We need a drive that runs two magnetos off the single magneto base on a supercharged V8 drag engine. Teams want the second spark, but the engine only has one base. It goes on where the single magneto sat and carries both side by side, turning the same way, at the same speed and in step. We sell through speed-shop dealers. A crew has to fit and retime it with hand tools, and the dealer's workshop has to rebuild it with catalogue wearing parts. Figure on 100 a year.

The base has a 3 in (76.2 mm) seat, an 88.9 mm V-clamp rim tapered 30 degrees behind, and a size 24 four-jaw coupling half. A magneto's jaws end 28.7 mm beyond its mounting face. The magnetos have matching pilots and rims, and 3/8 in shafts with a 3/32 in key, a 5/16-24 nut and a shoulder 4.8 mm out from the face. The blower brackets want them 6.60 in apart, within 1 mm. Don't move them forward more than 85 mm, and keep the body under 100 mm across its short side. Weight limit is 2 kg without magnetos and clamps. If you want a steady point, builders can weld a tab with a 3/8 in hole behind the outer magneto, up to 4 mm high or low.

Each magneto weighs up to 8 kg, with its centre of gravity 100 mm ahead of its face, and gets shaken at 6 g. Peak torque is 10 N m each, so 20 N m in, at up to 5,000 rpm. It's -10 to 100 °C with no oil feed. I want 50 hours at full speed between rebuilds. We're a small race-engine machine shop: no moulds or dies, and one fitter with an arbor press and a hot plate.

## Design

**What hangs on the base**

The drive has no motor. The engine turns it and the magnetos resist, so the torque is modest and the weight is the harder load. At 6 g each magneto pulls with 8 × 9.81 × 6 = 470 N. The outer one sits 168 mm off the base axis, so with the body level it twists the base clamp with 470 × 0.168 = 79 N m. I don't want to leave that to clamp friction, so I take the tab on offer and add a brace. Both magnetos also tip the base clamp with 2 × 470 × 0.173 = 163 N m, where one gave 47. Whether it bears that has to be worked out before release.

**Getting rotation across 168 mm**

Two gears at this spacing would each be 168 mm across, far over the 100 mm limit. Three gears of 84 mm would fit and keep the direction. As solid steel 12 mm wide they weigh about 0.52 kg each, and they need a third shaft, oil and seals. A chain also wants oil. A toothed belt runs dry and turns both shafts the same way, so I take an 8 mm pitch belt, 12 mm wide, in HNBR with aramid cords for 130 °C.

Two 26-tooth sprockets and a 68-tooth belt want centres of (544 − 208) / 2 = 168.0 mm, within the 1 mm allowed on 6.60 in. A 27th tooth adds 1.27 mm of radius. With the same 1.35 mm between belt and wall, the cavity would then break into the end bolt holes, whose inner edges are 37.2 mm from the axis.

An adjustable idler would accept any belt, but it adds a bearing and a setting that can be got wrong. I fix the tension by size instead. Centres of 168.1 mm and 64.9 mm tips make the path 0.4 mm longer than the belt. I estimate 170 N in each span at 20 °C, just snug at −10 °C, and 750 N at 100 °C.

Peak torque is 10 N m / 33.1 mm = 302 N at the belt. That takes 151 N off the slack span, so it stays taut only from about 17 °C upwards. Colder than that it can go loose. It can't jump, because the wall lets it lift 1.35 mm and the teeth are 3.3 mm high.

**Fitting the stack between the faces**

A magneto's jaws reach to 2 mm ahead of the joint between case and cover, so the cup floors have to lie inside the case. I dish the sprockets, and the front bearing hubs nest inside their rims, 5.9 mm deep on the input. The mounting faces come out 30.7 + 42.3 = 73.0 mm apart.

Each shaft has a sealed 20 × 32 × 7 mm ball bearing on either side of its sprocket. The input's front bearing is worst off. With 1.5 kN of belt pull when hot it takes 1.5 × 25.3 / 29.8 = 1.27 kN. With a 4 kN rating that gives (4 / 1.27)³ = 31 million turns, about 100 hours at 5,000 rpm.

The front bearings locate the shafts. They are shrunk 0.025 mm into the cover. At 100 °C aluminium outgrows steel by 32 × 11×10⁻⁶ × 80 = 0.028 mm and the grip is gone, so a wave washer behind each rear bearing pushes the shaft forward with 50 N. The washers also take up length errors, so the fitter measures nothing. They go flat after 0.2 mm, which still leaves 0.4 mm between the input sprocket's flange and the case floor.

**Couplings and shafts**

The base dictates a size 24 jaw coupling at the input, and I use the same one for both magnetos, so dealers stock one spider. At 20 N m each loaded leg carries 20 / 0.022 / 4 = 227 N, about 1.7 MPa. The input jaws end 28.7 mm beyond the rear flange, as a magneto's do.

On the drive's own shafts, keys would leave lash between the sparks. The coupler and sprocket hubs therefore sit on eight-flute splines with 0.03 mm of grip and go on warm. A screw and a thick washer clamp each coupler, and two 10-32 holes take a puller.

The shafts are 42CrMo4, turned from tempered bar and ground. The 14 mm core round the input shaft's tapped end sees about 39 MPa at 20 N m. Sprockets are 6061-T6; couplers are 7075-T6.

**A tub, a lid and bolts from behind**

With no moulds or dies and 100 a year, both housings are milled from plate. Separate bolted-on cups would be easier to cut, but would add a joint under each magneto, so the cups are one piece with the cover. Their rims reach 44.45 mm from the axis and overhang the bolts at 40.5 and 41.3 mm. Those bolts must enter from behind, while the nuts slide in under the rims. Four 13 mm notches let the input-side bolts past the rear flange.

Those notches also cut the root of the neck that carries both magnetos. I estimate a peak near 207 MPa there, still to be tested. That is too much for 6061-T6 in fatigue, so the case is 7075-T6 with a 3.5 mm neck wall. Even that alloy stands only about 160 MPa for endless cycles, so its life at a constant 6 g is limited. A crack there could drop the magnetos, so the neck must grow thicker inward until the peak is well below 160 MPa; how thick has to be worked out, and it adds weight. The cover stays 6061-T6. Joint face, dowel holes and bearing seats are finished in one last set-up on each half, because the outer bearings are only 15 mm apart and a small offset would tilt the shaft.

The brace holds a 3/8-16 rod end on the outer axis. Its 14 mm of thread runs forward into a stub inside the hollow outer shaft, so the boss needn't stand further back. The brace tilts 6 degrees on the ball, which is 4.6 mm at its far eye. The 470 N acts across the rod end's shank, 18.3 mm from ball to jam nut: 8.6 N m, or about 200 MPa at the thread root before any notch effect. That won't last under reversing load, so the shank must be thicker or held nearer the ball.

**Building and rebuilding**

The outer shaft ends in a blind seat where no press anvil reaches, so the belt drive is built in the cover:

1. Press the dowels into the case and lay the washers in its bearing seats. Fit each shaft with its sprocket, rear bearing and spacer ring. Press the front bearings into the warm cover, then press in the outer shaft.
2. Lay the belt round its sprocket and press the input shaft into the loop.
3. Fit the two front couplers and lower the set into the case. The rear bearings slide into their seats.
4. Tighten nine bolts to 8 N m.
5. Add the sleeve, rear coupler, spiders, magneto halves, rod end and brace.

The drive has no cables or hoses. A belt change means warming the cover to 100 °C and pressing out the input shaft, which is a job for the dealer's workshop.

**Check against the brief**

- Spacing: met, 168.1 mm against 167.6 ± 1.
- Forward shift: met, 73.0 mm against 85.
- Short side: met for the body, 88.9 mm over the rims against 100. The brace's tab bolt hangs lower, to 57 mm below the axis.
- Mass: my budget was 1.56 kg and the pieces add up to about 1.73 kg. That is under 2 kg, but the thicker neck, stiffer case, stronger rod end and belt guide must fit in the 0.27 kg left; to be weighed.
- Base and magneto interfaces: met in size, with a 76.15 mm spigot, 88.9 mm rims at 30 degrees, jaws 28.7 mm out and magneto hubs 4.8 mm inside the faces.
- Torque: met in shafts, 39 MPa against over 300 in shear, and in splines, 20 N m / 7.75 mm / 8 / 9 mm² = 36 MPa against over 400. The spiders' 1.7 MPa must be checked against the maker's rating at 100 °C; the belt is to be tested.
- In step: to be tested with a timing light, cold as well as hot. Below about 17 °C the slack span can go loose at peak torque, and the tight one then carries all 302 N. As 170 N stretches the 544 mm belt by 0.4 mm, that span gives 0.4 × 302 / 170 × 168 / 544 = 0.22 mm. The outer magneto then lags by about 0.4 degrees, but can't jump a tooth.
- Speed: missed. The bearings are good for 13,000 rpm, but with 8 kg magnetos I estimate the first resonance at 73 Hz, so the drive passes through it near 4,400 rpm. It wants a tap test on the first article. Before that, the case must be stiffened to lift the resonance well above 5,000 rpm. Where and by how much has to be worked out, as the thicker neck alone may not do it. The crank turns twice as fast as the magnetos and can still excite it, so the shake at the magnetos must also be measured on the engine, against the 6 g.
- 8 kg at 6 g: missed for lasting use, at 207 MPa against 160 in the neck, and in the rod end's thread. The thicker neck and the stronger rod end are to be tested, the neck at its notch roots first. Whether the base clamp bears 163 N m is still to be worked out.
- 50 hours: met for the bearings, about 100 hours at 100 °C. Belt life is to be tested.
- No oil: met, as the belt runs dry and the bearings are greased and sealed.
- Temperature: missed at the cold end, where the loose slack span can rub on the case wall. A fitting sheet could have crews warm the engine first, but the drive turns cold meanwhile. A guide that keeps the slack span off the wall has to be added. The hot end is to be tested.
- Tab height: met, 4.6 mm against 4, if the tab is welded at the brace's tilt.
- Hand-tool fitting and retiming: met. Loosen a V-clamp and turn the magneto in its seat.
- Catalogue spares: met for bearings and spiders. Partly missed for the belt, a stock size that must be graded to 0.1 mm in length, so dealers need to hold graded ones. Would you grade them and sell them as a spare?
- No moulds or dies, one fitter: met.

The model below still has the thin neck, the low resonance, the slender rod end and no guide for the cold belt. Please hold its release until all four are put right, the base clamp is shown to bear its load and the belt question is answered.

design.py (build123d, millimetres) builds the pieces and their assembly, and ends with product, the parts list, where each made piece names the folder of its shop programs. Its other words: bodies: what moves as one, the first standing still; joins: how the copies of a body hold; joints: a tree, each at 0 in the pose drawn; holds_by: the pair that keeps a setting, or hand, or load; flexible: thin and springy; couples: gears, screws, belts and cables; order: each copy with the way it comes from, and how far; show: about six seconds of the product at work; stands: false if it is held, hung or bolted down; mounted: what a wall, door or bench holds; part_of: the larger machine; carries: the load of its use; yearly: how many are made in a year; spec: the ratings, loads, sizes and flows of such a product; turn: leaves its place by turning; drives: what moves each axis; tolerances: datums, sizes and fits that matter, by piece. Part 1 of 2:

FILE: design.py
"""Dual magneto belt drive for a supercharged V8: one input, two magneto seats, 1:1.

Case, cover and all that turns are drawn with Z along the shafts, toward the magnetos,
and Z = 0 in the joint between case and cover.
"""
import math

from build123d import *


# Outline of case and cover
CENTRES = 168.1  # the nominal 6.60 in is bored to suit the belt: its free centres of 168, and 0.1 for tension
AXIS_X = CENTRES / 2
BODY_D = 82.5
LOBE_R, LOBE_BLEND = 6.5, 12.7
LOBE_CIRCLE_R, LOBE_ANGLE = 40.5, 59
POST_X, POST_Y = 34.8, 22.2  # inner bolts, from their axis
DOWEL_X = 40.8  # from its axis
BOLT_HOLE = 6.6
SEAM = 0.3  # chamfer on both sides of the joint

# Case
CASE_T = 24.1
BACK_CHAMFER = 2.5
LOBE_CHAMFER = 0.4
CAVITY_D, CAVITY_DEPTH, CAVITY_FILLET = 72, 21.5, 0.76  # 1.35 clear of the belt's back
MOUTH_D, MOUTH_DEPTH, BOLT_LAND_D = 77.5, 6.5, 8.4  # in the outer half the wall is thinner in front of the belt
POST_D, RIB_R, RIB_T, POCKET_R = 10, 41, 2.5, 4.2
FLANGE_Z, FLANGE_NECK_D = -42.3, 75
ROOT_FILLET = 1.2  # where the neck stands on the case
NOTCH_D, NOTCH_FILLET = 13, 0.76  # lets the bolts past the flange
SPIGOT_D, SPIGOT_H = 76.15, 4.5  # enters the base drive's 3 in magneto seat
FLANGE_BORE, NOTCH_WALL, FLANGE_CORNER = 70.4, 1.8, 6.5  # inside the rim
NECK_BORE, NECK_NOTCH_WALL, NECK_END_Z = 68, 3.2, -31  # the neck carries both magnetos, and is thicker
NECK_FLOOR_Z, NECK_FLOOR_FILLET = -24.6, 2.29
BOSS_FOOT_D, BOSS_Z = 50, -33.5  # a 45 degree cone that carries the rod end
BOSS_D = BOSS_FOOT_D + 2 * (BOSS_Z + CASE_T)
STUB_D, STUB_Z = 14.5, -19.5  # carries the support thread on into the hollow of the outer shaft

# Rim of the V-clamp magneto mount, alike on both cups and on the flange
LIP_D, LIP_H, LIP_FILLET = 85.4, 3.2, 0.76
BAND_D, BAND_H = 88.9, 3.8
CLAMP_ANGLE = 30
NECK_FILLET = 4

# Cover
COVER_T = 7.6
CUP_Z = 30.7
CUP_NECK_D, CUP_FOOT_FILLET = 65, 4
SEAT_D, SEAT_DEPTH, SEAT_CHAMFER = 76.2, 5, 0.7  # 3 in magneto pilot
FUNNEL_ANGLE, THROAT_D, THROAT_FILLET = 30, 59.4, 6.35
SCALLOP_D, SCALLOP_R = 40, 34.2  # flat for each lobe nut, and how near it comes to the axis
RECESS_DEPTH, RECESS_FILLET, RECESS_RING_R = 2.3, 2.29, 45.7
PANEL_Y, PANEL_CORNER = 20.3, 10.2
EDGE_RECESS_Y, EDGE_RECESS_CORNER = 24.2, 31.75
CENTRE_BOSS_D = 13
CUP_FLOOR_Z, CUP_FLOOR_T, CUP_SKIRT_D = -3.8, 1.7, 67
WELL_D, WELL_Z = 63.4, 8  # the cup widens behind its throat
HOLLOW_DEPTH, HOLLOW_RING_R, HOLLOW_CORNER = 3, 46.5, 6.5  # lightens the inside

# Ball bearings 6804-2RS and their seats: the front ones locate the shafts, the rear ones float on wave washers
BEARING_BORE, BEARING_D, BEARING_W = 20, 32, 7
FRONT_SEAT_D = BEARING_D - 0.025  # the cover is warmed to take the bearing; in a hot cover the wave washer keeps it on its shoulder
FRONT_JOURNAL_D = BEARING_BORE + 0.003  # a light fit is enough, as the coupler clamps this ring
REAR_JOURNAL_D = BEARING_BORE + 0.007  # the middle of k5
INNER_RING_D, OUTER_RING_BORE, SEAL_SINK = 23.8, 28.8, 0.4
BALL_TRACK_D, BEARING_BALL_D = 26, 3.5
HUB_D, SHOULDER_BORE, LEAD_IN = 37.5, 28, 0.5
WAVE_D, WAVE_BORE, WAVE_T, WAVE_H = 31.6, 26.4, 0.4, 0.6  # 1.7 high when free, 50 N as fitted; pressed flat, it stops its shaft before anything rubs
SUPPORT_D, SUPPORT_BORE, SUPPORT_T = 31.7, 26, 0.46  # keeps the wave washer off the aluminium
SHIM_D, SHIM_T = 28, 0.5  # DIN 988

# Belt and sprockets, 8M
# The path is 0.4 longer than the belt at 20 C: about 170 N in each span, just snug at -10 C, and 750 N at 100 C.
PITCH, TEETH, BELT_TEETH, BELT_W = 8, 26, 68, 12
TIP_D = 64.9  # 64.84 +0.1/0 for 26 teeth
BELT_BACK, BELT_TOOTH_R, BELT_TOOTH_H = 2.2, 2.5, 3.3  # back and teeth, from the land that lies on the tips
GAP_R, GAP_DEPTH, GAP_FLARE, TIP_FILLET = 2.6, 3.5, 10, 0.7
BELT_Z, TRACK_W, FACE_W = -13.5, 12.8, 13.5
RIM_BORE, WEB_T, WEB_FILLET = 53.5, 4.5, 0.8
WEB_HOLES, WEB_HOLE_D, WEB_HOLE_R = 8, 8, 19.5
GUIDE_D, GUIDE_T, GUIDE_BEND_D, GUIDE_FLARE = 70, 1, 65.4, 10  # flange that leads the belt in, as in ISO 5294

# Side-fit splines with round flutes: the hubs go on warm, and have no lash
FLUTES, FLUTE_D, FLUTE_DEPTH = 8, 5, 1.5
SPLINE_PLAY, FLUTE_GRIP = 0.03, 0.03  # play on the crests, and how much narrower a flute is than its lobe
COUPLER_SPLINE_D, SPROCKET_SPLINE_D = 17, 24

# Jaw couplings, size 24: a spider of 14, and 18 between the halves
COUPLER_D, JAWS, JAW_BORE = 55.4, 4, 36
JAW_H, JAW_GAP, JAW_CHAMFER = 16, 18, 0.6
JAW_TURN = 180 / JAWS  # between the two halves
LEG_AT, LEG_W, LEG_CROWN = 22, 9.6, 10.6
LEG_SQUEEZE = 0.015  # on each flank, so that a magneto seats by hand
SPIDER_D, SPIDER_T, SPIDER_TIP = 56.4, 14, 1
SPIDER_RING_D, SPIDER_BORE, PIP_D, PIP_H = 35, 27, 4, 1.5
HUB_H = 1.5  # the hubs of both halves stand out between their jaws
DISC_T, TAIL_D = 3, 23  # drive coupler, whose tail bears on an inner ring
DRAW_HOLE_D, DRAW_HOLE_PITCH, DRAW_HOLE_R = 4.826, 0.794, 15  # 10-32 UNF, for a puller
MAG_DISC_T, MAG_FILLET = 6.9, 3.8  # the thickness leaves the size 24 spider its room
MAG_BOSS_D, MAG_BOSS_H, MAG_BOSS_CHAMFER = 20.6, 1, 0.8
MAG_BORE, KEY_W, KEY_TO = 9.525, 2.4, 6  # 3/8 in magneto shaft with a 3/32 in key
PULLER_HOLE_R, PULLER_PITCH = 23.2, 1.27  # 1/4-20 UNC, through
NUT_SEAT_D = 17  # the magneto's 5/16-24 nut bears here, clear of the end screw
MAG_POCKET_D, MAG_POCKET_DEPTH = 35, 4

# Stations along the shafts; a bearing's is that of its front face
FRONT_BEARING_Z = CUP_FLOOR_Z - CUP_FLOOR_T
FRONT_HUB_Z = FRONT_BEARING_Z - BEARING_W + 0.2
WEB_Z = FRONT_BEARING_Z - BEARING_W - SHIM_T
COLLAR_D, COLLAR_T = 26, 1.2
COLLAR_Z = WEB_Z - WEB_T - COLLAR_T
INPUT_BEARING_Z, OUTER_BEARING_Z = -35.3, -20.5
INPUT_FLOOR_Z, OUTER_FLOOR_Z = [z - BEARING_W - WAVE_H - SUPPORT_T for z in (INPUT_BEARING_Z, OUTER_BEARING_Z)]
INPUT_COUPLER_Z = FLANGE_Z - CUP_Z + JAW_GAP  # its jaws stand out as far as a magneto's
DRAW = 0.3  # shafts and journals end short, so that the end screws clamp the stack
NOSE_Z = HUB_H - DRAW
WAIST_D, SHOULDER_T, SHAFT_CHAMFER = 14, 1.5, 0.4
SHAFT_HOLLOW_D, SHAFT_HOLLOW_DEPTH = 16, 10
SLEEVE_L = INPUT_BEARING_Z - BEARING_W - INPUT_COUPLER_Z + FRONT_BEARING_Z
SLEEVE_BORE = 17.1
WASHER_D, WASHER_T = 21, 3.42  # hardened, as it bridges the end of its shaft
END_THREAD_DEPTH, END_DRILL_D = 12, 5.5

# Fasteners: 1/4-28 UNF, tightened to 8 N m (6 kN), and 3/8-16 UNC, to 19 N m (10 kN)
QUARTER, QUARTER_PITCH = 6.35, 0.907
THREE_EIGHTHS, THREE_EIGHTHS_PITCH = 9.525, 1.588
CASE_BOLT_L, END_SCREW_L = 38.1, 12.7
BUTTON_D, BUTTON_H, BUTTON_KEY = 11.1, 3.35, 3.97
CASE_NUT = dict(thread=QUARTER, flats=7.94, flange=10.6, edge=1, collar=0.8, height=5.5)
BRACE_NUT = dict(thread=THREE_EIGHTHS, flats=12.7, flange=16.5, edge=2, collar=0.8, height=7.6)
JAM_FLATS, JAM_H = 14.29, 5.7
BRACE_BOLT_L, BOLT_GRIP, BOLT_FLANGE_D, BOLT_FLANGE_T, BOLT_HEAD_H = 50.8, 12.7, 14.3, 2.4, 9.5
ROD_END_BOLT_L = 44.45
BRACE_WASHER_D, BRACE_WASHER_BORE, BRACE_WASHER_T, BRACE_HOLE = 15.9, 9.9, 1.6, 9.7
DOWEL_D, DOWEL_L, DOWEL_Z = 4.763, 12.7, 5.1  # 3/16 x 1/2 in
DOWEL_PRESS_D, DOWEL_SLIP_D = 4.735, 4.775  # under- and oversize 3/16 in reamers
DOWEL_HOLE_DEPTH, HOLE_CHAMFER = 9.5, 0.3

# Rod end and brace
BALL_Y, BALL_D, BALL_W = 57.5, 18.3, 12.7
EYE_D, EYE_W, RACE_D, RACE_SINK, STAKE_D = 25.4, 10.3, 21.5, 0.5, 18.5
SHANK_L, SHANK_NECK = 38.1, 17.5  # from the ball: where the shank is cut off, and where its thread ends
BRACE_L, BRACE_W, BRACE_T, BRACE_EYE_D, BRACE_BLEND = 44.45, 12.7, 19.05, 19, 9.5
BRACE_LEAN, BRACE_SWING = -2, -5.5
AXIS_HEIGHT = 57.4

BASE = (Align.CENTER, Align.CENTER, Align.MIN)
TOP = (Align.CENTER, Align.CENTER, Align.MAX)


def polar(radius, angle):
    return radius * math.cos(math.radians(angle)), radius * math.sin(math.radians(angle))


LOBE_X, LOBE_Y = polar(LOBE_CIRCLE_R, LOBE_ANGLE)
INPUT_AXIS, OUTER_AXIS = (-AXIS_X, 0), (AXIS_X, 0)
AXES = [INPUT_AXIS, OUTER_AXIS]
LOBES = [(i * (AXIS_X + LOBE_X), j * LOBE_Y) for i in (-1, 1) for j in (1, -1)]
POSTS = [(i * (AXIS_X - POST_X), j * POST_Y) for i in (-1, 1) for j in (1, -1)]
DOWELS = [(i * (AXIS_X - DOWEL_X), 0) for i in (-1, 1)]
BOLTS = LOBES + POSTS + [(0, 0)]
NOTCHES = LOBES[:2] + POSTS[:2]
CLAMP_SLOPE = math.tan(math.radians(CLAMP_ANGLE))


def corners(shape, *points):
    """The vertices of a sketch that lie nearest to the points."""
    return [shape.vertices().sort_by_distance((*point, 0))[0] for point in points]


def creases(sketch):
    """The vertices at which a sketch's outline turns a corner."""
    ends = [(tuple(edge @ t), edge % t) for edge in sketch.edges() for t in (0, 1)]
    found = []
    for vertex in sketch.vertices():
        ways = [way for point, way in ends if math.dist(point, (vertex.X, vertex.Y, vertex.Z)) < 1e-4]
        if abs(ways[0].dot(ways[1])) < 0.999:
            found.append(vertex)
    return found


def section(points, fillets=()):
    """A half section through (radius, z) points, with (radius, z, fillet) corners, ready to revolve about Z."""
    with BuildSketch() as half:
        with BuildLine():
            Polyline(*points, close=True)
        make_face()
        for radius, z, size in fillets:
            fillet(corners(half, (radius, z)), size)
    return Plane.XZ * half.sketch


def lead_in(diameter, z, way, size=LEAD_IN):
    """The section of a chamfer in the mouth of a bore that opens at z toward way."""
    return section([(0, z), (diameter / 2 + size, z), (diameter / 2, z - way * size), (0, z - way * size)])


def outline_sketch(body_d=BODY_D, lobe_r=LOBE_R, blend=LOBE_BLEND):
    with BuildSketch() as outline:
        SlotCenterToCenter(CENTRES, body_d)
        with Locations(*LOBES):
            Circle(lobe_r)
        fillet(creases(outline), blend)
    return outline.sketch


def chamfer_sketch(beyond=0):
    """The foot of the back chamfer, which runs out into the lobes."""
    return outline_sketch(BODY_D + 2 * beyond, LOBE_R + BACK_CHAMFER - LOBE_CHAMFER + beyond, LOBE_BLEND - beyond)


def islands_sketch():
    """Inside the belt's loop: the posts of the inner bolts, and the ribs that tie them to the dowels."""
    angle = math.degrees(math.atan2(POST_Y, POST_X))
    with BuildSketch() as island:
        with BuildLine():
            CenterArc(INPUT_AXIS, RIB_R, -angle, 2 * angle)
        trace(line_width=RIB_T)
        with Locations(*POSTS[:2], DOWELS[0]):
            Circle(POST_D / 2)
        fillet(creases(island), POCKET_R)
        mirror(about=Plane.YZ)
        Circle(POST_D / 2)
    return island.sketch


def cavity_sketch():
    with BuildSketch() as cavity:
        SlotCenterToCenter(CENTRES, CAVITY_D)
        add(islands_sketch(), mode=Mode.SUBTRACT)
    return cavity.sketch


def mouth_sketch():
    with BuildSketch() as mouth:
        SlotCenterToCenter(CENTRES, CAVITY_D)
        with Locations((AXIS_X / 2, 0)):
            SlotCenterToCenter(AXIS_X, MOUTH_D)
        with Locations(*LOBES[2:]):
            Circle(BOLT_LAND_D / 2, mode=Mode.SUBTRACT)
        fillet(creases(mouth), POCKET_R)
        add(islands_sketch(), mode=Mode.SUBTRACT)
    return mouth.sketch


def flange_pocket_sketch(bore, notch_wall):
    with BuildSketch() as pocket:
        with Locations(INPUT_AXIS):
            Circle(bore / 2)
        with Locations(*NOTCHES):
            Circle(NOTCH_D / 2 + notch_wall, mode=Mode.SUBTRACT)
        fillet(creases(pocket), FLANGE_CORNER)
        with Locations(INPUT_AXIS):
            Circle(HUB_D / 2, mode=Mode.SUBTRACT)
    return pocket.sketch


def rim_profile(face, way, neck_d):
    """Points and fillets of a clamp rim, from its neck out to its face, which looks toward way."""
    shoulder = face - way * LIP_H
    back = shoulder - way * BAND_H
    root = back - way * (BAND_D - neck_d) / 2 * CLAMP_SLOPE
    points = [(neck_d / 2, root), (BAND_D / 2, back), (BAND_D / 2, shoulder), (LIP_D / 2, shoulder), (LIP_D / 2, face)]
    return points, [(neck_d / 2, root, NECK_FILLET), (LIP_D / 2, shoulder, LIP_FILLET)]


def make_case():
    """Billet tub with the input flange."""
    back, end = -CASE_T, FLANGE_Z - SPIGOT_H
    rim, rim_fillets = rim_profile(FLANGE_Z, -1, FLANGE_NECK_D)
    neck, toe = FLANGE_NECK_D / 2, BODY_D / 2 - BACK_CHAMFER
    with BuildPart() as flange:
        foot = [(0, back + 1), (toe - 1, back + 1), (toe, back), (neck, back)]
        spigot = [(SPIGOT_D / 2, FLANGE_Z), (SPIGOT_D / 2, end + LEAD_IN), (SPIGOT_D / 2 - LEAD_IN, end)]
        revolve(section([*foot, *rim, *spigot, (0, end)], [*rim_fillets, (neck, back, ROOT_FILLET)]), Axis.Z)
    with BuildPart() as boss:
        revolve(section([(0, back), (BOSS_FOOT_D / 2, back), (BOSS_D / 2, BOSS_Z), (0, BOSS_Z)]), Axis.Z)
    with BuildPart() as plan:
        extrude(outline_sketch(), CASE_T, dir=(0, 0, -1))
        chamfer(plan.edges().group_by(Axis.Z)[-1], SEAM)
    with BuildPart() as cavity:
        extrude(cavity_sketch(), CAVITY_DEPTH, dir=(0, 0, -1))
        fillet(cavity.edges().group_by(Axis.Z)[0], CAVITY_FILLET)
    with BuildPart() as neck_pocket:
        extrude(Pos(Z=NECK_FLOOR_Z) * flange_pocket_sketch(NECK_BORE, NECK_NOTCH_WALL), NECK_FLOOR_Z - NECK_END_Z, dir=(0, 0, -1))
        fillet(neck_pocket.edges().group_by(Axis.Z)[-1], NECK_FLOOR_FILLET)
    with BuildPart() as notch:
        Cylinder(NOTCH_D / 2, back - end, align=TOP)
        fillet(notch.edges().group_by(Axis.Z)[-1], NOTCH_FILLET)
    with BuildPart() as case:
        extrude(chamfer_sketch(1), CASE_T, dir=(0, 0, -1))
        chamfer(case.edges().group_by(Axis.Z)[0], BACK_CHAMFER + 1)
        add(plan.part, mode=Mode.INTERSECT)
        with Locations(INPUT_AXIS):
            add(flange.part)
        with Locations(OUTER_AXIS):
            add(boss.part)
        add(cavity.part, mode=Mode.SUBTRACT)
        extrude(mouth_sketch(), MOUTH_DEPTH, dir=(0, 0, -1), mode=Mode.SUBTRACT)
        add(neck_pocket.part, mode=Mode.SUBTRACT)
        extrude(Pos(Z=NECK_END_Z) * flange_pocket_sketch(FLANGE_BORE, NOTCH_WALL), NECK_END_Z - end, dir=(0, 0, -1), mode=Mode.SUBTRACT)
        with Locations(Plane.XY.offset(back)), Locations(*NOTCHES):
            add(notch.part, mode=Mode.SUBTRACT)
        # Input axis: a seat with a shoulder for the wave washer
        with Locations((*INPUT_AXIS, 0)):
            Cylinder(BEARING_D / 2, -INPUT_FLOOR_Z, align=TOP, mode=Mode.SUBTRACT)
            Cylinder(SUPPORT_BORE / 2, -end, align=TOP, mode=Mode.SUBTRACT)
        revolve(Pos(INPUT_AXIS) * lead_in(BEARING_D, -CAVITY_DEPTH, 1), Axis((*INPUT_AXIS, 0), (0, 0, 1)), mode=Mode.SUBTRACT)
        # Outer axis: a blind seat round the stub, and the 3/8-16 support hole
        with Locations((*OUTER_AXIS, STUB_Z)):
            Cylinder(HUB_D / 2, CAVITY_DEPTH + STUB_Z, align=TOP)
            Cylinder(BEARING_D / 2, STUB_Z - OUTER_FLOOR_Z, align=TOP, mode=Mode.SUBTRACT)
        revolve(Pos(OUTER_AXIS) * lead_in(BEARING_D, STUB_Z, 1), Axis((*OUTER_AXIS, 0), (0, 0, 1)), mode=Mode.SUBTRACT)
        with Locations((*OUTER_AXIS, STUB_Z)):
            Cylinder(STUB_D / 2, STUB_Z - OUTER_FLOOR_Z, align=TOP)
            Cylinder(THREE_EIGHTHS / 2, STUB_Z - BOSS_Z, align=TOP, mode=Mode.SUBTRACT)
        with Locations(*BOLTS):
            Hole(BOLT_HOLE / 2, CASE_T)
        with Locations(*DOWELS):
            CounterSinkHole(DOWEL_PRESS_D / 2, DOWEL_D / 2 + HOLE_CHAMFER, DOWEL_HOLE_DEPTH, 90)
    return case.part


def between_cups(low, high, ring_r):
    """A strip along the cover from y = low to high, which ends at a ring round each cup."""
    with BuildSketch() as strip:
        with Locations((0, (low + high) / 2)):
            Rectangle(CENTRES - 20, high - low)
        with Locations(*AXES):
            Circle(ring_r, mode=Mode.SUBTRACT)
    return strip.sketch


def panel_sketch():
    with BuildSketch() as panel:
        add(between_cups(-PANEL_Y, PANEL_Y, RECESS_RING_R))
        fillet(creases(panel), PANEL_CORNER)
        Circle(CENTRE_BOSS_D / 2, mode=Mode.SUBTRACT)
    return panel.sketch


def edge_recess_sketch():
    with BuildSketch() as recess:
        add(between_cups(EDGE_RECESS_Y, BODY_D, RECESS_RING_R))
        fillet(recess.vertices().group_by(Axis.Y)[0], EDGE_RECESS_CORNER)
    return recess.sketch


def hollow_sketch():
    with BuildSketch() as hollow:
        add(between_cups(-MOUTH_D / 2, MOUTH_D / 2, HOLLOW_RING_R))
        fillet(creases(hollow), HOLLOW_CORNER)
        Circle(CENTRE_BOSS_D / 2, mode=Mode.SUBTRACT)
    return hollow.sketch


def funnel_z(radius):
    """Height of the cone that leads from the magneto seat into the cup."""
    return CUP_Z - SEAT_DEPTH - (SEAT_D / 2 - radius) * math.tan(math.radians(FUNNEL_ANGLE))


def make_cover():
    rim, rim_fillets = rim_profile(CUP_Z, 1, CUP_NECK_D)
    neck, throat, skirt_z = CUP_NECK_D / 2, THROAT_D / 2, FRONT_BEARING_Z
    with BuildPart() as cup:
        foot = [(0, FRONT_HUB_Z), (HUB_D / 2, FRONT_HUB_Z), (HUB_D / 2, skirt_z), (CUP_SKIRT_D / 2, skirt_z), (CUP_SKIRT_D / 2, 1)]
        toe = [(neck + CUP_FOOT_FILLET + 1, 1), (neck + CUP_FOOT_FILLET + 1, COVER_T), (neck, COVER_T)]
        revolve(section([*foot, *toe, *rim, (0, CUP_Z)], [*rim_fillets, (neck, COVER_T, CUP_FOOT_FILLET)]), Axis.Z)
    with BuildPart() as bore:
        seat = [(SEAT_D / 2 + SEAT_CHAMFER, CUP_Z), (SEAT_D / 2, CUP_Z - SEAT_CHAMFER), (SEAT_D / 2, CUP_Z - SEAT_DEPTH)]
        well = [(throat, funnel_z(throat)), (throat, WELL_Z), (WELL_D / 2, WELL_Z), (WELL_D / 2, CUP_FLOOR_Z),
                (SHOULDER_BORE / 2, CUP_FLOOR_Z), (SHOULDER_BORE / 2, FRONT_BEARING_Z), (FRONT_SEAT_D / 2, FRONT_BEARING_Z), (FRONT_SEAT_D / 2, FRONT_HUB_Z)]
        revolve(section([(0, CUP_Z), *seat, *well, (0, FRONT_HUB_Z)], [(throat, funnel_z(throat), THROAT_FILLET)]), Axis.Z)
        revolve(lead_in(FRONT_SEAT_D, FRONT_HUB_Z, -1), Axis.Z)
    with BuildPart() as recesses:
        for sketch in (panel_sketch(), edge_recess_sketch(), Rot(Z=180) * edge_recess_sketch()):
            extrude(Pos(Z=COVER_T - RECESS_DEPTH) * sketch, 2 * RECESS_DEPTH, dir=(0, 0, 1))
        fillet(recesses.edges().group_by(Axis.Z)[0], RECESS_FILLET)
    scallop_x, scallop_y = polar(SCALLOP_R + SCALLOP_D / 2, LOBE_ANGLE)
    with BuildPart() as cover:
        extrude(outline_sketch(), COVER_T, dir=(0, 0, 1))
        chamfer(cover.edges().group_by(Axis.Z)[0], SEAM)
        with Locations(*AXES):
            add(cup.part)
            add(bore.part, mode=Mode.SUBTRACT)
        add(recesses.part, mode=Mode.SUBTRACT)
        with Locations(*[(i * (AXIS_X + scallop_x), j * scallop_y, COVER_T) for i in (-1, 1) for j in (-1, 1)]):
            Cylinder(SCALLOP_D / 2, CUP_FOOT_FILLET, align=BASE, mode=Mode.SUBTRACT)
        extrude(hollow_sketch(), HOLLOW_DEPTH, dir=(0, 0, 1), mode=Mode.SUBTRACT)
        with Locations(*BOLTS):
            Cylinder(BOLT_HOLE / 2, COVER_T + 1, align=BASE, mode=Mode.SUBTRACT)
        with Locations(Plane.XY.rotated((180, 0, 0))), Locations(*DOWELS):
            CounterSinkHole(DOWEL_SLIP_D / 2, DOWEL_D / 2 + HOLE_CHAMFER, COVER_T, 90)
    return cover.part


def flute_radius(major):
    """The circle on which the centres of a spline's flutes lie."""
    return major / 2 - FLUTE_DEPTH + FLUTE_D / 2


def spline_sketch(major):
    with BuildSketch() as spline:
        Circle(major / 2)
        with PolarLocations(flute_radius(major), FLUTES):
            Circle(FLUTE_D / 2, mode=Mode.SUBTRACT)
    return spline.sketch


def spline_lead_in(major, z, way):
    """The section of the cone that leads a shaft in between the lobes of a hub, which opens at z toward way."""
    return section([(0, z), (major / 2 - SPLINE_PLAY, z), (major / 2 - FLUTE_DEPTH - SPLINE_PLAY, z - way * LEAD_IN), (0, z - way * LEAD_IN)])


def shaft_front():
    """(radius, z) points from the front end to the collar behind the sprocket, alike on both shafts."""
    nose, journal, seat = (COUPLER_SPLINE_D - SPLINE_PLAY) / 2, FRONT_JOURNAL_D / 2, (SPROCKET_SPLINE_D - SPLINE_PLAY) / 2
    step, seat_z, c = FRONT_BEARING_Z - DRAW, WEB_Z - DRAW, SHAFT_CHAMFER
    return [(nose - c, NOSE_Z), (nose, NOSE_Z - c), (nose, step), (journal - LEAD_IN, step), (journal, step - LEAD_IN), (journal, seat_z),
            (seat - c, seat_z), (seat, seat_z - c), (seat, WEB_Z - WEB_T), (COLLAR_D / 2, WEB_Z - WEB_T), (COLLAR_D / 2, COLLAR_Z)]


def input_shaft_rear():
    nose, journal, c = (COUPLER_SPLINE_D - SPLINE_PLAY) / 2, REAR_JOURNAL_D / 2, SHAFT_CHAMFER
    step, end = INPUT_BEARING_Z - BEARING_W + DRAW, INPUT_COUPLER_Z - NOSE_Z
    waist = [(BEARING_BORE / 2, COLLAR_Z), (WAIST_D / 2, COLLAR_Z - (BEARING_BORE - WAIST_D) / 2),
             (WAIST_D / 2, INPUT_BEARING_Z + SHOULDER_T + (TAIL_D - WAIST_D) / 2), (TAIL_D / 2, INPUT_BEARING_Z + SHOULDER_T)]
    return [*waist, (TAIL_D / 2, INPUT_BEARING_Z), (journal, INPUT_BEARING_Z), (journal, step + c), (journal - c, step), (nose, step), (nose, end + c), (nose - c, end)]


def outer_shaft_rear():
    journal, end, c = REAR_JOURNAL_D / 2, OUTER_BEARING_Z - BEARING_W + DRAW, SHAFT_CHAMFER
    return [(TAIL_D / 2, COLLAR_Z), (TAIL_D / 2, OUTER_BEARING_Z), (journal, OUTER_BEARING_Z), (journal, end + c), (journal - c, end)]


FLUTE_L = NOSE_Z - FRONT_BEARING_Z + DRAW


def make_input_shaft():
    """Through shaft: input coupler behind, sprocket and the inner magneto's coupler in front"""
    end = INPUT_COUPLER_Z - NOSE_Z
    with BuildPart() as shaft:
        revolve(section([(0, NOSE_Z), *shaft_front(), *input_shaft_rear(), (0, end)]), Axis.Z)
        for major, z, length in ((COUPLER_SPLINE_D, NOSE_Z, FLUTE_L), (SPROCKET_SPLINE_D, WEB_Z, WEB_T), (COUPLER_SPLINE_D, end + FLUTE_L, FLUTE_L)):
            with Locations((0, 0, z)), PolarLocations(flute_radius(major), FLUTES):
                Cylinder((FLUTE_D - FLUTE_GRIP) / 2, length, align=TOP, mode=Mode.SUBTRACT)
        for z, align in ((NOSE_Z, TOP), (end, BASE)):
            with Locations((0, 0, z)):
                Cylinder(QUARTER / 2, END_THREAD_DEPTH, align=align, mode=Mode.SUBTRACT)
        Hole(END_DRILL_D / 2)
    return shaft.part


def make_outer_shaft():
    """Short shaft of the outer magneto"""
    end = outer_shaft_rear()[-1][1]
    with BuildPart() as shaft:
        revolve(section([(0, NOSE_Z), *shaft_front(), *outer_shaft_rear(), (0, end)]), Axis.Z)
        for major, z, length in ((COUPLER_SPLINE_D, NOSE_Z, FLUTE_L), (SPROCKET_SPLINE_D, WEB_Z, WEB_T)):
            with Locations((0, 0, z)), PolarLocations(flute_radius(major), FLUTES):
                Cylinder((FLUTE_D - FLUTE_GRIP) / 2, length, align=TOP, mode=Mode.SUBTRACT)
        with Locations((0, 0, NOSE_Z)):
            Hole(QUARTER / 2)
        with Locations((0, 0, end)):
            Cylinder(SHAFT_HOLLOW_D / 2, SHAFT_HOLLOW_DEPTH, align=BASE, mode=Mode.SUBTRACT)
    return shaft.part


def tooth_gap_sketch():
    """One round-bottomed gap, opening along X."""
    centre = TIP_D / 2 - GAP_DEPTH + GAP_R
    x, y = polar(GAP_R, 90 + GAP_FLARE)
    dx, dy = polar(GAP_DEPTH, GAP_FLARE)
    with BuildSketch() as gap:
        with BuildLine():
            ThreePointArc((centre + x, y), (centre - GAP_R, 0), (centre + x, -y))
            Polyline((centre + x, -y), (centre + x + dx, -y - dy), (centre + x + dx, y + dy), (centre + x, y))
        make_face()
    return gap.sketch


def teeth_sketch():
    gap = tooth_gap_sketch()
    with BuildSketch() as teeth:
        Circle(TIP_D / 2)
        with PolarLocations(0, TEETH):
            add(gap, mode=Mode.SUBTRACT)
        fillet(creases(teeth), TIP_FILLET)
    return teeth.sketch


def sprocket_rim(way):
    """(radius, z) points from the open end of the teeth to the back of the flange, which lies toward way."""
    tip, guide, end = TIP_D / 2, TRACK_W / 2, TRACK_W / 2 - FACE_W
    flare = (GUIDE_D - GUIDE_BEND_D) / 2 * math.tan(math.radians(GUIDE_FLARE))
    points = [(tip - LEAD_IN, end), (tip, end + LEAD_IN), (tip, guide), (GUIDE_BEND_D / 2, guide), (GUIDE_D / 2, guide + flare), (GUIDE_D / 2, guide + GUIDE_T)]
    return [(radius, way * z) for radius, z in points]


def sprocket(way):
    """26 teeth and one flange, dished on both sides for the bearing hubs; Z = 0 is the middle of the belt"""
    front, back, bore = WEB_Z - BELT_Z, WEB_Z - BELT_Z - WEB_T, RIM_BORE / 2
    rim = sprocket_rim(way)[::-way]
    half = [(0, front), (bore, front), (bore, rim[0][1]), *rim, (bore, rim[-1][1]), (bore, back), (0, back)]
    with BuildPart() as wheel:
        revolve(section(half, [(bore, front, WEB_FILLET), (bore, back, WEB_FILLET)]), Axis.Z)
        with BuildSketch(Plane.XY.offset(way * TRACK_W / 2)):
            Circle(TIP_D)
            add(teeth_sketch(), mode=Mode.SUBTRACT)
        extrude(amount=-way * FACE_W, mode=Mode.SUBTRACT)
        extrude(spline_sketch(SPROCKET_SPLINE_D), FACE_W, both=True, mode=Mode.SUBTRACT)
        revolve(spline_lead_in(SPROCKET_SPLINE_D, back, -1), Axis.Z, mode=Mode.SUBTRACT)
        with PolarLocations(WEB_HOLE_R, WEB_HOLES):
            Hole(WEB_HOLE_D / 2)
    return wheel.part


def make_input_sprocket():
    """Flanged behind the belt, whose loop it enters from behind once the outer shaft stands in the cover."""
    return sprocket(-1)


def make_outer_sprocket():
    """Flanged in front of the belt."""
    return sprocket(1)


def make_ring(outside, bore, length):
    with BuildPart() as ring:
        with BuildSketch():
            Circle(outside / 2)
            Circle(bore / 2, mode=Mode.SUBTRACT)
        extrude(amount=length)
    return ring.part


def make_sleeve():
    return make_ring(TAIL_D, SLEEVE_BORE, SLEEVE_L)


def make_support_washer():
    return make_ring(SUPPORT_D, SUPPORT_BORE, SUPPORT_T)


def make_end_washer():
    return make_ring(WASHER_D, BOLT_HOLE, WASHER_T)


def legs_sketch(swell=0):
    """The eight crowned legs of a spider, half a pitch off the X axis."""
    with BuildSketch() as leg:
        with Locations((LEG_AT, LEG_W / 2 - LEG_CROWN)):
            Circle(LEG_CROWN + swell)
        with Locations((LEG_AT, LEG_CROWN - LEG_W / 2)):
            Circle(LEG_CROWN + swell, mode=Mode.INTERSECT)
    with BuildSketch() as legs:
        with PolarLocations(0, 2 * JAWS, start_angle=JAW_TURN / 2):
            add(leg.sketch)
    return legs.sketch


def jaws_sketch():
    """Four jaws, on the X and Y axes."""
    with BuildSketch() as jaws:
        Circle(COUPLER_D / 2)
        Circle(JAW_BORE / 2, mode=Mode.SUBTRACT)
        add(legs_sketch(-LEG_SQUEEZE), mode=Mode.SUBTRACT)
    return Sketch([f for f in jaws.faces() if min(abs(f.center().X), abs(f.center().Y)) < 1])


def jaws():
    """The jaws of either half, standing on Z = 0, with a lead-in for the spider."""
    with BuildPart() as four:
        extrude(jaws_sketch(), JAW_H, dir=(0, 0, 1))
        chamfer(four.edges().group_by(Axis.Z)[-1], JAW_CHAMFER)
    return four.part


def make_drive_coupler():
    """The coupler half on each of the three shaft ends; its jaws stand on Z = 0."""
    with BuildPart() as coupler:
        Cylinder(COUPLER_D / 2, DISC_T, align=TOP)
        with Locations((0, 0, HUB_H)):
            Cylinder(TAIL_D / 2, HUB_H - FRONT_BEARING_Z, align=TOP)
        add(jaws())
        extrude(spline_sketch(COUPLER_SPLINE_D), JAW_H, both=True, mode=Mode.SUBTRACT)
        revolve(spline_lead_in(COUPLER_SPLINE_D, FRONT_BEARING_Z, -1), Axis.Z, mode=Mode.SUBTRACT)
        with PolarLocations(DRAW_HOLE_R, 2, start_angle=JAW_TURN):
            Hole(DRAW_HOLE_D / 2)
    return coupler.part


def make_magneto_coupler():
    """The half that is keyed to a magneto's shaft; its jaws hang from Z = 0.

    The puller holes lie between its jaws: two screws jack it off the jaws of the drive half, and a puller reaches them on the magneto.
    """
    rim, boss, top = COUPLER_D / 2, MAG_BOSS_D / 2, MAG_DISC_T + MAG_BOSS_H
    pocket = [(NUT_SEAT_D / 2, -HUB_H), (NUT_SEAT_D / 2, MAG_POCKET_DEPTH), (MAG_POCKET_D / 2, MAG_POCKET_DEPTH), (MAG_POCKET_D / 2, 0)]
    half = [(MAG_BORE / 2, -HUB_H), *pocket, (rim, 0), (rim, MAG_DISC_T), (boss, MAG_DISC_T),
            (boss, top - MAG_BOSS_CHAMFER), (boss - MAG_BOSS_CHAMFER, top), (MAG_BORE / 2, top)]
    with BuildPart() as coupler:
        revolve(section(half, [(rim, MAG_DISC_T, MAG_FILLET)]), Axis.Z)
        add(jaws(), rotation=(180, 0, 0))
        with PolarLocations(PULLER_HOLE_R, 2, start_angle=-JAW_TURN):
            Hole(QUARTER / 2)
        with BuildSketch():
            Rectangle(KEY_TO, KEY_W, align=(Align.MIN, Align.CENTER))
        extrude(amount=top, both=True, mode=Mode.SUBTRACT)
    return coupler.part


def brace_sketch():
    with BuildSketch() as brace:
        with Locations((0, BRACE_L / 2)):
            Rectangle(BRACE_W, BRACE_L)
        with Locations((0, 0), (0, BRACE_L)):
            Circle(BRACE_EYE_D / 2)
        fillet(creases(brace), BRACE_BLEND)
    return brace.sketch


def make_brace():
    """Link from the rod end to the engine."""
    with BuildPart() as brace:
        extrude(brace_sketch(), BRACE_T, dir=(0, 0, -1))
        with Locations((0, 0), (0, BRACE_L)):
            Hole(BRACE_HOLE / 2)
    return brace.part


# Bought parts


def make_spider():
    with BuildPart() as spider:
        with BuildSketch(Plane.XY.offset((JAW_GAP - SPIDER_T) / 2)) as star:
            add(legs_sketch())
            Circle(SPIDER_D / 2, mode=Mode.INTERSECT)
            fillet([v for v in creases(star.sketch_local) if Vector(v).length > LEG_AT], SPIDER_TIP)
            Circle(SPIDER_RING_D / 2)
            Circle(SPIDER_BORE / 2, mode=Mode.SUBTRACT)
        extrude(amount=SPIDER_T)
        with Locations((0, 0, JAW_GAP / 2)), PolarLocations(LEG_AT, JAWS, start_angle=JAW_TURN / 2):
            Cylinder(PIP_D / 2, SPIDER_T + 2 * PIP_H)  # spacer pips
    return spider.part


def make_belt():
    land = TIP_D / 2
    tooth_r = land - BELT_TOOTH_H + BELT_TOOTH_R
    run = (BELT_TEETH - TEETH) // 2
    places = [Location((-AXIS_X + (k + 0.5) * CENTRES / run, tooth_r), 90) for k in range(run)]
    places += [Pos(OUTER_AXIS) * Rot(Z=(k - TEETH // 4) * 360 / TEETH) * Pos(X=tooth_r) for k in range(TEETH // 2)]
    with BuildSketch() as tooth:
        Circle(BELT_TOOTH_R)
        Rectangle(BELT_TOOTH_H - BELT_TOOTH_R + BELT_BACK / 2, 2 * BELT_TOOTH_R, align=(Align.MIN, Align.CENTER))
    with BuildPart() as belt:
        with BuildSketch():
            SlotCenterToCenter(CENTRES, 2 * (land + BELT_BACK))
            SlotCenterToCenter(CENTRES, 2 * land, mode=Mode.SUBTRACT)
            with Locations(*places, *[Rot(Z=180) * place for place in places]):
                add(tooth.sketch)
        extrude(amount=BELT_W / 2, both=True)
    return belt.part


def make_bearing_inner():
    with BuildPart() as ring:
        add(make_ring(INNER_RING_D, BEARING_BORE, BEARING_W))
        chamfer(ring.edges().filter_by(GeomType.CIRCLE).group_by(SortBy.RADIUS)[0], 0.3)
        with Locations((0, 0, BEARING_W / 2)):
            Torus(BALL_TRACK_D / 2, BEARING_BALL_D / 2 + 0.05, mode=Mode.SUBTRACT)
    return ring.part


def make_bearing_outer():
    """Outer ring, with the balls and seals drawn as one; the balls run in the inner ring's groove"""
    with BuildPart() as ring:
        add(make_ring(BEARING_D, OUTER_RING_BORE, BEARING_W))
        chamfer(ring.edges().filter_by(GeomType.CIRCLE).group_by(SortBy.RADIUS)[-1], 0.3)
        with Locations((0, 0, SEAL_SINK)):
            add(make_ring(OUTER_RING_BORE, INNER_RING_D + 0.1, BEARING_W - 2 * SEAL_SINK))
        with Locations((0, 0, BEARING_W / 2)):
            Torus(BALL_TRACK_D / 2, BEARING_BALL_D / 2)
    return ring.part


def wave_line(diameter):
    rise = (WAVE_H - WAVE_T) / 2
    return Edge.make_spline([(*polar(diameter / 2, a), rise + rise * math.cos(math.radians(3 * a))) for a in range(0, 360, 10)], periodic=True)


def make_wave_washer():
    """Three waves, at the fitted height."""
    with BuildPart() as washer:
        extrude(Face.make_surface_from_curves(wave_line(WAVE_BORE), wave_line(WAVE_D)), amount=WAVE_T, dir=(0, 0, 1))
    return washer.part


def make_shim():
    return make_ring(SHIM_D, BEARING_BORE + 0.05, SHIM_T)


def make_dowel():
    with BuildPart() as dowel:
        Cylinder(DOWEL_D / 2, DOWEL_L, align=TOP)
        chamfer(dowel.edges().filter_by(GeomType.CIRCLE), 0.3)
    return dowel.part


def make_button_screw(length):
    r, head = QUARTER / 2, BUTTON_D / 2
    with BuildPart() as screw:
        with BuildSketch(Plane.XZ):
            with BuildLine():
                Polyline((r * 0.8, BUTTON_H), (0, BUTTON_H), (0, -length), (r - 0.5, -length), (r, 0.5 - length), (r, 0), (head, 0), (head, 0.6))
                RadiusArc((head, 0.6), (r * 0.8, BUTTON_H), -BUTTON_D * 0.6)
            make_face()
        revolve(axis=Axis.Z)
        with BuildSketch(Plane.XY.offset(BUTTON_H)):
            RegularPolygon(BUTTON_KEY / 2, 6, major_radius=False)
        extrude(amount=-2.2, mode=Mode.SUBTRACT)
    return screw.part


def make_flange_nut(thread, flats, flange, edge, collar, height):
    """All-metal lock nut: a small hexagon on a conical flange, and a round locking collar."""
    corner, cone, crown = flats / math.sqrt(3), edge + 1.4, height - collar
    with BuildPart() as nut:
        with BuildSketch():
            RegularPolygon(flats / 2, 6, major_radius=False)
        extrude(amount=height)
        revolve(section([(0, 0), (corner + 1, 0), (corner + 1, crown - 1), (flats / 2 - 0.1, crown), (flats / 2 - 0.1, height), (0, height)]), Axis.Z, mode=Mode.INTERSECT)
        revolve(section([(0, 0), (flange / 2, 0), (flange / 2, edge), (flats / 2 - 0.2, cone), (0, cone)]), Axis.Z)
        Hole(thread / 2)
    return nut.part


def make_jam_nut():
    corner = JAM_FLATS / math.sqrt(3) + 0.1
    with BuildPart() as nut:
        with BuildSketch():
            RegularPolygon(JAM_FLATS / 2, 6, major_radius=False)
        extrude(amount=JAM_H)
        flat = JAM_FLATS / 2 - 0.1
        revolve(section([(0, 0), (flat, 0), (corner, 0.7), (corner, JAM_H - 0.7), (flat, JAM_H), (0, JAM_H)]), Axis.Z, mode=Mode.INTERSECT)
        Hole(THREE_EIGHTHS / 2)
    return nut.part


def make_flange_bolt(length):
    """Twelve-point flange bolt."""
    r, point = THREE_EIGHTHS / 2, THREE_EIGHTHS / math.sqrt(3)
    with BuildPart() as bolt:
        with BuildSketch():
            RegularPolygon(point, 6)
            RegularPolygon(point, 6, rotation=30)
        extrude(amount=BOLT_HEAD_H)
        revolve(section([(0, 0), (point + 1, 0), (point + 1, BOLT_HEAD_H - 1.2), (r, BOLT_HEAD_H), (0, BOLT_HEAD_H)]), Axis.Z, mode=Mode.INTERSECT)
        shank = [(0, -length), (r - 0.8, -length), (r, 0.8 - length), (r, 0)]
        revolve(section([*shank, (BOLT_FLANGE_D / 2, 0), (BOLT_FLANGE_D / 2, BOLT_FLANGE_T), (0, BOLT_FLANGE_T)]), Axis.Z)
    return bolt.part


def make_brace_washer():
    return make_ring(BRACE_WASHER_D, BRACE_WASHER_BORE, BRACE_WASHER_T)


def make_rod_end_body():
    """The eye lies about Z, and the shank points along -Y."""
    with BuildPart() as body:
        Sphere(EYE_D / 2, rotation=(0, 0, 90))
        Box(EYE_D + 1, EYE_D + 1, EYE_W, mode=Mode.INTERSECT)
        with Locations(Rot(X=90)):
            Cylinder(THREE_EIGHTHS / 2, SHANK_L, align=BASE)
        chamfer(body.faces().sort_by(Axis.Y)[0].edges(), 0.8)
        with Locations((0, 0, EYE_W / 2), (0, 0, -EYE_W / 2)):
            Cylinder(RACE_D / 2, 2 * RACE_SINK, mode=Mode.SUBTRACT)  # the race lies a little below the faces
        with Locations((0, 0, EYE_W / 2 - RACE_SINK), (0, 0, RACE_SINK - EYE_W / 2)):
            Torus(STAKE_D / 2, RACE_SINK, mode=Mode.SUBTRACT)  # and is staked in a groove
        Sphere(BALL_D / 2 + 0.02, mode=Mode.SUBTRACT)
    return body.part


def make_rod_end_ball():
    with BuildPart() as ball:
        Sphere(BALL_D / 2)
        Box(BALL_D + 1, BALL_D + 1, BALL_W, mode=Mode.INTERSECT)
        Hole(THREE_EIGHTHS / 2)
    return ball.part

UNIT = Pos(Z=AXIS_HEIGHT) * Rot(X=90)
INNER, OUTER = UNIT * Pos(INPUT_AXIS), UNIT * Pos(OUTER_AXIS)
SHAFTS = [INNER, OUTER]
FLIP = Rot(X=180)
ENDS = [place * Rot(Z=JAW_TURN) for place in (INNER, OUTER, INNER * Pos(Z=INPUT_COUPLER_Z) * FLIP)]  # the three drive couplers
BEARINGS = [INNER * Pos(Z=FRONT_BEARING_Z - BEARING_W), OUTER * Pos(Z=FRONT_BEARING_Z - BEARING_W),
            INNER * Pos(Z=INPUT_BEARING_Z - BEARING_W), OUTER * Pos(Z=OUTER_BEARING_Z - BEARING_W)]
FLOORS = [INNER * Pos(Z=INPUT_FLOOR_Z), OUTER * Pos(Z=OUTER_FLOOR_Z)]
ROD_END = Pos(AXIS_X, BALL_Y, AXIS_HEIGHT) * Rot(Y=BRACE_LEAN)
BALL = ROD_END * Rot(Z=BRACE_SWING)
BRACE = BALL * Pos(Z=-BALL_W / 2)
UNDER_BRACE = [BRACE * Pos(0, y, -BRACE_T) * FLIP for y in (0, BRACE_L)]

if __name__ == "__main__":
    shim, wave_washer, dowel, brace_washer = make_shim(), make_wave_washer(), make_dowel(), make_brace_washer()
    bearing_inner, bearing_outer = make_bearing_inner(), make_bearing_outer()
    drive_coupler, magneto_coupler, spider, end_washer = make_drive_coupler(), make_magneto_coupler(), make_spider(), make_end_washer()
    case_bolt, end_screw, support_washer = make_button_screw(CASE_BOLT_L), make_button_screw(END_SCREW_L), make_support_washer()
    case_nut, brace_nut = make_flange_nut(**CASE_NUT), make_flange_nut(**BRACE_NUT)
    assembly = Compound(children=[
        UNIT * make_case(),  # Case-1
        UNIT * make_cover(),  # Cover-1
        *[UNIT * Pos(x, y, DOWEL_Z) * dowel for x, y in DOWELS],  # Dowel
        *[UNIT * Pos(x, y, -CASE_T) * FLIP * case_bolt for x, y in BOLTS],  # Case bolt
        *[UNIT * Pos(x, y, COVER_T) * Rot(Z=30) * case_nut for x, y in BOLTS],  # Case nut
        INNER * make_input_shaft(),  # Input shaft-1
        OUTER * make_outer_shaft(),  # Outer shaft-1
        *[place * bearing_inner for place in BEARINGS],  # Bearing inner ring
        *[place * bearing_outer for place in BEARINGS],  # Bearing outer ring
        *[place * support_washer for place in FLOORS],  # Support washer
        *[place * Pos(Z=SUPPORT_T) * wave_washer for place in FLOORS],  # Wave washer
        *[place * Pos(Z=WEB_Z) * shim for place in SHAFTS],  # Shim
        INNER * Pos(Z=BELT_Z) * make_input_sprocket(),  # Input sprocket-1
        OUTER * Pos(Z=BELT_Z) * make_outer_sprocket(),  # Outer sprocket-1
        UNIT * Pos(Z=BELT_Z) * make_belt(),  # Timing belt-1
        INNER * Pos(Z=INPUT_BEARING_Z - BEARING_W - SLEEVE_L) * make_sleeve(),  # Spacer sleeve-1
        *[place * drive_coupler for place in ENDS],  # Drive coupler
        *[place * Pos(Z=HUB_H) * end_washer for place in ENDS],  # End washer
        *[place * Pos(Z=HUB_H + WASHER_T) * end_screw for place in ENDS],  # End screw
        *[place * spider for place in ENDS],  # Spider
        INNER * Pos(Z=JAW_GAP) * Rot(Z=90) * magneto_coupler,  # Magneto coupler-1
        OUTER * Pos(Z=JAW_GAP) * Rot(Z=-90) * magneto_coupler,  # Magneto coupler-2
        OUTER * Pos(Z=BOSS_Z) * FLIP * make_jam_nut(),  # Jam nut-1
        ROD_END * make_rod_end_body(),  # Rod end body-1
        BALL * make_rod_end_ball(),  # Rod end ball-1
        BRACE * make_brace(),  # Brace-1
        *[place * brace_washer for place in (BALL * Pos(Z=BALL_W / 2), *UNDER_BRACE)],  # Brace washer
        BALL * Pos(Z=BALL_W / 2 + BRACE_WASHER_T) * make_flange_bolt(ROD_END_BOLT_L),  # Rod end bolt-1
        BRACE * Pos(Y=BRACE_L) * make_flange_bolt(BRACE_BOLT_L),  # Brace bolt-1
        *[place * Pos(Z=BRACE_WASHER_T) * brace_nut for place in UNDER_BRACE],  # Brace nut
    ])


def named(piece, *numbers):
    return [f"{piece}-{n}" for n in numbers]


def thread(male, d, pitch, start, end):
    return {"male": male, "d": d, "pitch": pitch, "from": list(start), "to": list(end)}


def quarter_thread(male, start, end):
    return thread(male, QUARTER, QUARTER_PITCH, (0, 0, start), (0, 0, end))


def coarse_thread(male, start, end):
    return thread(male, THREE_EIGHTHS, THREE_EIGHTHS_PITCH, (0, 0, start), (0, 0, end))


def puller_threads(d, pitch, radius, angle, end):
    return [thread(False, d, pitch, (*polar(radius, a), 0), (*polar(radius, a), end)) for a in (angle, angle + 180)]


def put(copies, way, travel):
    return {"put": copies, "from": list(way), "travel": travel}


def bearing_seat(axis, z, diameter, size):
    """The seat of a bearing that stands from z toward the engine."""
    return {"at": [axis[0], diameter / 2, z - BEARING_W / 2], "size": size, "position": 0.03, "ra": 0.8}


def shoulder(axis, z):
    return {"at": [axis[0], (SHOULDER_BORE + BEARING_D) / 4, z], "place": 0.05}


def flute(major, z, size):
    return {"at": [major / 2 - FLUTE_DEPTH, 0, z], "size": size}


def shaft_sizes(rear_z):
    journals = [[FRONT_JOURNAL_D / 2, 0, FRONT_BEARING_Z - BEARING_W / 2], [REAR_JOURNAL_D / 2, 0, rear_z - BEARING_W / 2]]
    return {"general": "ISO 2768-fH", "datums": [[COLLAR_D / 2 - 0.5, 0, WEB_Z - WEB_T], journals[0]],
            "features": [*[{"at": at, "size": "js5", "ra": 0.4} for at in journals],
                         flute(COUPLER_SPLINE_D, -DISC_T, "JS8"), flute(SPROCKET_SPLINE_D, WEB_Z - WEB_T / 2, "JS8")]}


def housing(dowel_z, dowel_hole, *features):
    """The joint face and the dowel holes set one half on the other, so the seats are measured from them."""
    dowels = [{"at": [x, y, dowel_z], "d": dowel_hole, "size": "JS7", "position": 0.025} for x, y in DOWELS]
    return {"general": "ISO 2768-mK", "datums": [[0, BODY_D / 2 - 1, 0], *[hole["at"] for hole in dowels]], "features": [*dowels, *features]}


def bearing(n):
    return [f"Bearing inner ring-{n}", f"Bearing outer ring-{n}"]


def shaft_group(name, n):
    """A shaft with its sprocket, its rear bearing and its shim, which a film of grease keeps on the web."""
    return {"group": f"{name.lower()} shaft", "steps": [
        {"put": [f"{name} shaft-1"]}, put([f"{name} sprocket-1"], FRONT, 35), put(bearing(n + 2), REAR, 30), put(named("Shim", n), FRONT, 25)]}


def coupler_steps(numbers, way):
    """Drive couplers go on warm, against an anvil at the far end of their shaft, and are then screwed fast."""
    return [put(named(piece, *numbers), way, 50) for piece in ("Drive coupler", "End washer", "End screw")]


def cover_group():
    """The belt drive is built in the cover, where both ends of each shaft are open to the press, and no force passes the balls."""
    return {"group": "cover", "steps": [
        {"put": ["Cover-1"]},
        put(bearing(1), REAR, 15),
        put(bearing(2), REAR, 15),
        put(["@outer shaft"], REAR, 25),  # a tube anvil in the cup backs the inner ring
        put(["Timing belt-1"], REAR, 35),
        put(["@input shaft"], REAR, 30),  # backed likewise; the journal's lead-in draws the belt taut
        *coupler_steps((1, 2), FRONT)]}


def nut_steps():
    """The nuts slide in under the cups' rims before their bolts come from behind."""
    steps = []
    for n, (x, y) in enumerate(LOBES + POSTS, 1):
        way = Vector(x - math.copysign(AXIS_X, x), 0, y).normalized()
        steps += [put(named("Case nut", n), way, 15), put(named("Case bolt", n), REAR, 65)]
    return steps + [put(named("Case bolt", 9), REAR, 45), put(named("Case nut", 9), FRONT, 15)]


FRONT, REAR = (0, -1, 0), (0, 1, 0)
UP = list(BALL.z_axis.direction)
DOWN = [-v for v in UP]
BEARING = "ball bearing 6804-2RS C3, 20 x 32 x 7, sealed and greased, 4 kN, 13000 rpm"
ROD_END_NAME = "rod end 3/8 in, male, coarse thread 3/8-16 UNC, shank cut to 1-1/2 in, PTFE lined, 14 kN"
GREY, SILVER = "#8c8c8e anodised aluminium", "#c4c4c8 anodised aluminium"
GOLD, BLACK = "#d2a017 plated steel", "blackened steel"

product = {
    "name": "Dual magneto belt drive",
    "yearly": 100,
    "part_of": "supercharged V8 drag racing engine",
    "pieces": {
        "Case": {"folder": "case", "material": "aluminium 7075-T6", "finish": GREY,
                 "threads": [thread(False, THREE_EIGHTHS, THREE_EIGHTHS_PITCH, (*OUTER_AXIS, BOSS_Z), (*OUTER_AXIS, STUB_Z))]},
        "Cover": {"folder": "cover", "material": "aluminium 6061-T6", "finish": GREY},
        "Input shaft": {"folder": "input_shaft", "material": "alloy steel 42CrMo4", "finish": "ground steel"},
        "Outer shaft": {"folder": "outer_shaft", "material": "alloy steel 42CrMo4", "finish": "ground steel"},
        "Input sprocket": {"folder": "input_sprocket", "material": "aluminium 6061-T6", "finish": "dark grey anodised aluminium"},
        "Outer sprocket": {"folder": "outer_sprocket", "material": "aluminium 6061-T6", "finish": "dark grey anodised aluminium"},
        "Spacer sleeve": {"folder": "spacer_sleeve", "material": "aluminium 7075-T6", "finish": "aluminium"},
        "Drive coupler": {"folder": "drive_coupler", "material": "aluminium 7075-T6", "finish": SILVER,
                          "threads": puller_threads(DRAW_HOLE_D, DRAW_HOLE_PITCH, DRAW_HOLE_R, JAW_TURN, -DISC_T)},
        "Magneto coupler": {"folder": "magneto_coupler", "material": "aluminium 7075-T6", "finish": SILVER,
                            "threads": puller_threads(QUARTER, PULLER_PITCH, PULLER_HOLE_R, -JAW_TURN, MAG_DISC_T)},
        "End washer": {"folder": "end_washer", "material": "alloy steel 42CrMo4", "finish": BLACK},
        "Support washer": {"folder": "support_washer", "material": "stainless spring steel 301", "finish": "stainless steel"},
        "Brace": {"folder": "brace", "material": "aluminium 6061-T6", "finish": SILVER},
        "Timing belt": {"bought": f"timing belt round-tooth {PITCH} mm pitch (8M), {BELT_W} wide, endless, {BELT_TEETH * PITCH} long, {BELT_TEETH} teeth, "
                                  "HNBR with aramid cords, to 130 C, length graded to 0.1 for fixed centres",
                        "material": "rubber", "finish": "black rubber", "grams": 31, "flexible": True},
        "Spider": {"bought": "jaw coupling spider, size 24, polyester elastomer 64 Shore D", "material": "TPE", "finish": "#3ce63c plastic", "grams": 16},
        "Bearing inner ring": {"bought": BEARING, "material": "bearing steel", "finish": "ground steel", "grams": 6},
        "Bearing outer ring": {"bought": BEARING, "material": "bearing steel", "finish": "ground steel", "grams": 12},
        "Wave washer": {"bought": "wave spring washer for bearing 6201, 31.6 x 26.4 x 0.4, 1.7 high when free, 50 N", "material": "spring steel", "finish": "bright steel", "grams": 0.744, "flexible": True},
        "Shim": {"bought": "shim ring 20 x 28 x 0.5, steel, DIN 988", "material": "steel", "finish": "bright steel", "grams": 1.2},
        "Dowel": {"bought": "hardened dowel pin 3/16 x 1/2 in, steel", "material": "hardened steel, 60 HRC", "finish": "ground steel", "grams": 1.8},
        "Case bolt": {"bought": "button head socket screw 1/4-28 x 1-1/2 in, alloy steel", "material": "alloy steel", "finish": "zinc steel", "grams": 9.5,
                      "threads": [quarter_thread(True, -CASE_BOLT_L / 3, -CASE_BOLT_L)]},
        "Case nut": {"bought": "flanged all-metal lock nut 1/4-28, 5/16 in hexagon, yellow plated", "material": "alloy steel", "finish": GOLD, "grams": 1.5,
                     "threads": [quarter_thread(False, 0, CASE_NUT["height"])]},
        "End screw": {"bought": "button head socket screw 1/4-28 x 1/2 in, alloy steel, thread lock", "material": "alloy steel", "finish": BLACK, "grams": 4.1,
                      "threads": [quarter_thread(True, 0, -END_SCREW_L)]},
        "Rod end body": {"bought": ROD_END_NAME, "material": "alloy steel", "finish": GOLD, "grams": 32,
                         "threads": [thread(True, THREE_EIGHTHS, THREE_EIGHTHS_PITCH, (0, -SHANK_L, 0), (0, -SHANK_NECK, 0))]},
        "Rod end ball": {"bought": ROD_END_NAME, "material": "bearing steel", "finish": GOLD, "grams": 15},
        "Jam nut": {"bought": "hexagon jam nut 3/8-16, yellow plated", "material": "steel", "finish": GOLD, "grams": 4.7, "threads": [coarse_thread(False, 0, JAM_H)]},
        "Brace bolt": {"bought": "twelve-point flange bolt 3/8-16 x 2 in, alloy steel", "material": "alloy steel", "finish": BLACK, "grams": 33,
                       "threads": [coarse_thread(True, -BOLT_GRIP, -BRACE_BOLT_L)]},  # its free end anchors the brace to the engine
        "Rod end bolt": {"bought": "twelve-point flange bolt 3/8-16 x 1-3/4 in, alloy steel", "material": "alloy steel", "finish": BLACK, "grams": 30,
                         "threads": [coarse_thread(True, -BOLT_GRIP, -ROD_END_BOLT_L)]},
        "Brace nut": {"bought": "flanged all-metal lock nut 3/8-16, 1/2 in hexagon, yellow plated", "material": "alloy steel", "finish": GOLD, "grams": 4.5,
                      "threads": [coarse_thread(False, 0, BRACE_NUT["height"])]},
        "Brace washer": {"bought": "flat washer 3/8 in, AN960-616, yellow plated", "material": "steel", "finish": GOLD, "grams": 1.5},
    },
    "bodies": {
        "frame": ["Case-1", "Cover-1"],
        "input": ["Input shaft-1", "Input sprocket-1", "Shim-1", "Spacer sleeve-1", "Magneto coupler-1",
                  *[copy for piece in ("Bearing inner ring", "Drive coupler", "End washer", "End screw", "Spider") for copy in named(piece, 1, 3)]],
        "outer": ["Outer shaft-1", "Outer sprocket-1", *named("Bearing inner ring", 2, 4),
                  *[f"{piece}-2" for piece in ("Shim", "Magneto coupler", "Drive coupler", "End washer", "End screw", "Spider")]],
        "brace": ["Brace-1", "Rod end ball-1", *named("Brace washer", 1, 2, 3), "Rod end bolt-1", "Brace bolt-1", *named("Brace nut", 1, 2)],
    },
    "joins": [
        *[[dowel_pin, "Case-1", "press"] for dowel_pin in named("Dowel", 1, 2)],
        *[[ring, "Cover-1", "press"] for ring in named("Bearing outer ring", 1, 2)],
        *[[f"{piece}-{n}", "Input shaft-1" if n % 2 else "Outer shaft-1", "press"]
          for piece, numbers in (("Bearing inner ring", (1, 2, 3, 4)), ("Drive coupler", (1, 2, 3))) for n in numbers],
        *[[f"{name} sprocket-1", f"{name} shaft-1", "press"] for name in ("Input", "Outer")],
        *[[f"Spider-{n}", f"Drive coupler-{n}", "press"] for n in (1, 2, 3)],
        *[[f"Spider-{n}", f"Magneto coupler-{n}", "press"] for n in (1, 2)],  # on the engine, a magneto's key and nut hold each
    ],
    "joints": [
        {"name": "input", "type": "hinge", "on": "frame", "moves": "input", "at": list((INNER * Pos(Z=BELT_Z)).position), "axis": list(REAR)},
        {"name": "outer magneto", "type": "hinge", "on": "frame", "moves": "outer", "at": list((OUTER * Pos(Z=BELT_Z)).position), "axis": list(REAR)},
        {"name": "brace", "type": "ball", "on": "frame", "moves": "brace", "at": list(BALL.position), "axis": UP,
         "range": {"tilt": [-6, 6], "lean": [-6, 6], "turn": [-110, 120]},
         "holds_by": ["Rod end ball-1", "Rod end body-1"]},  # the liner's friction holds it only until the brace is bolted to the engine
    ],
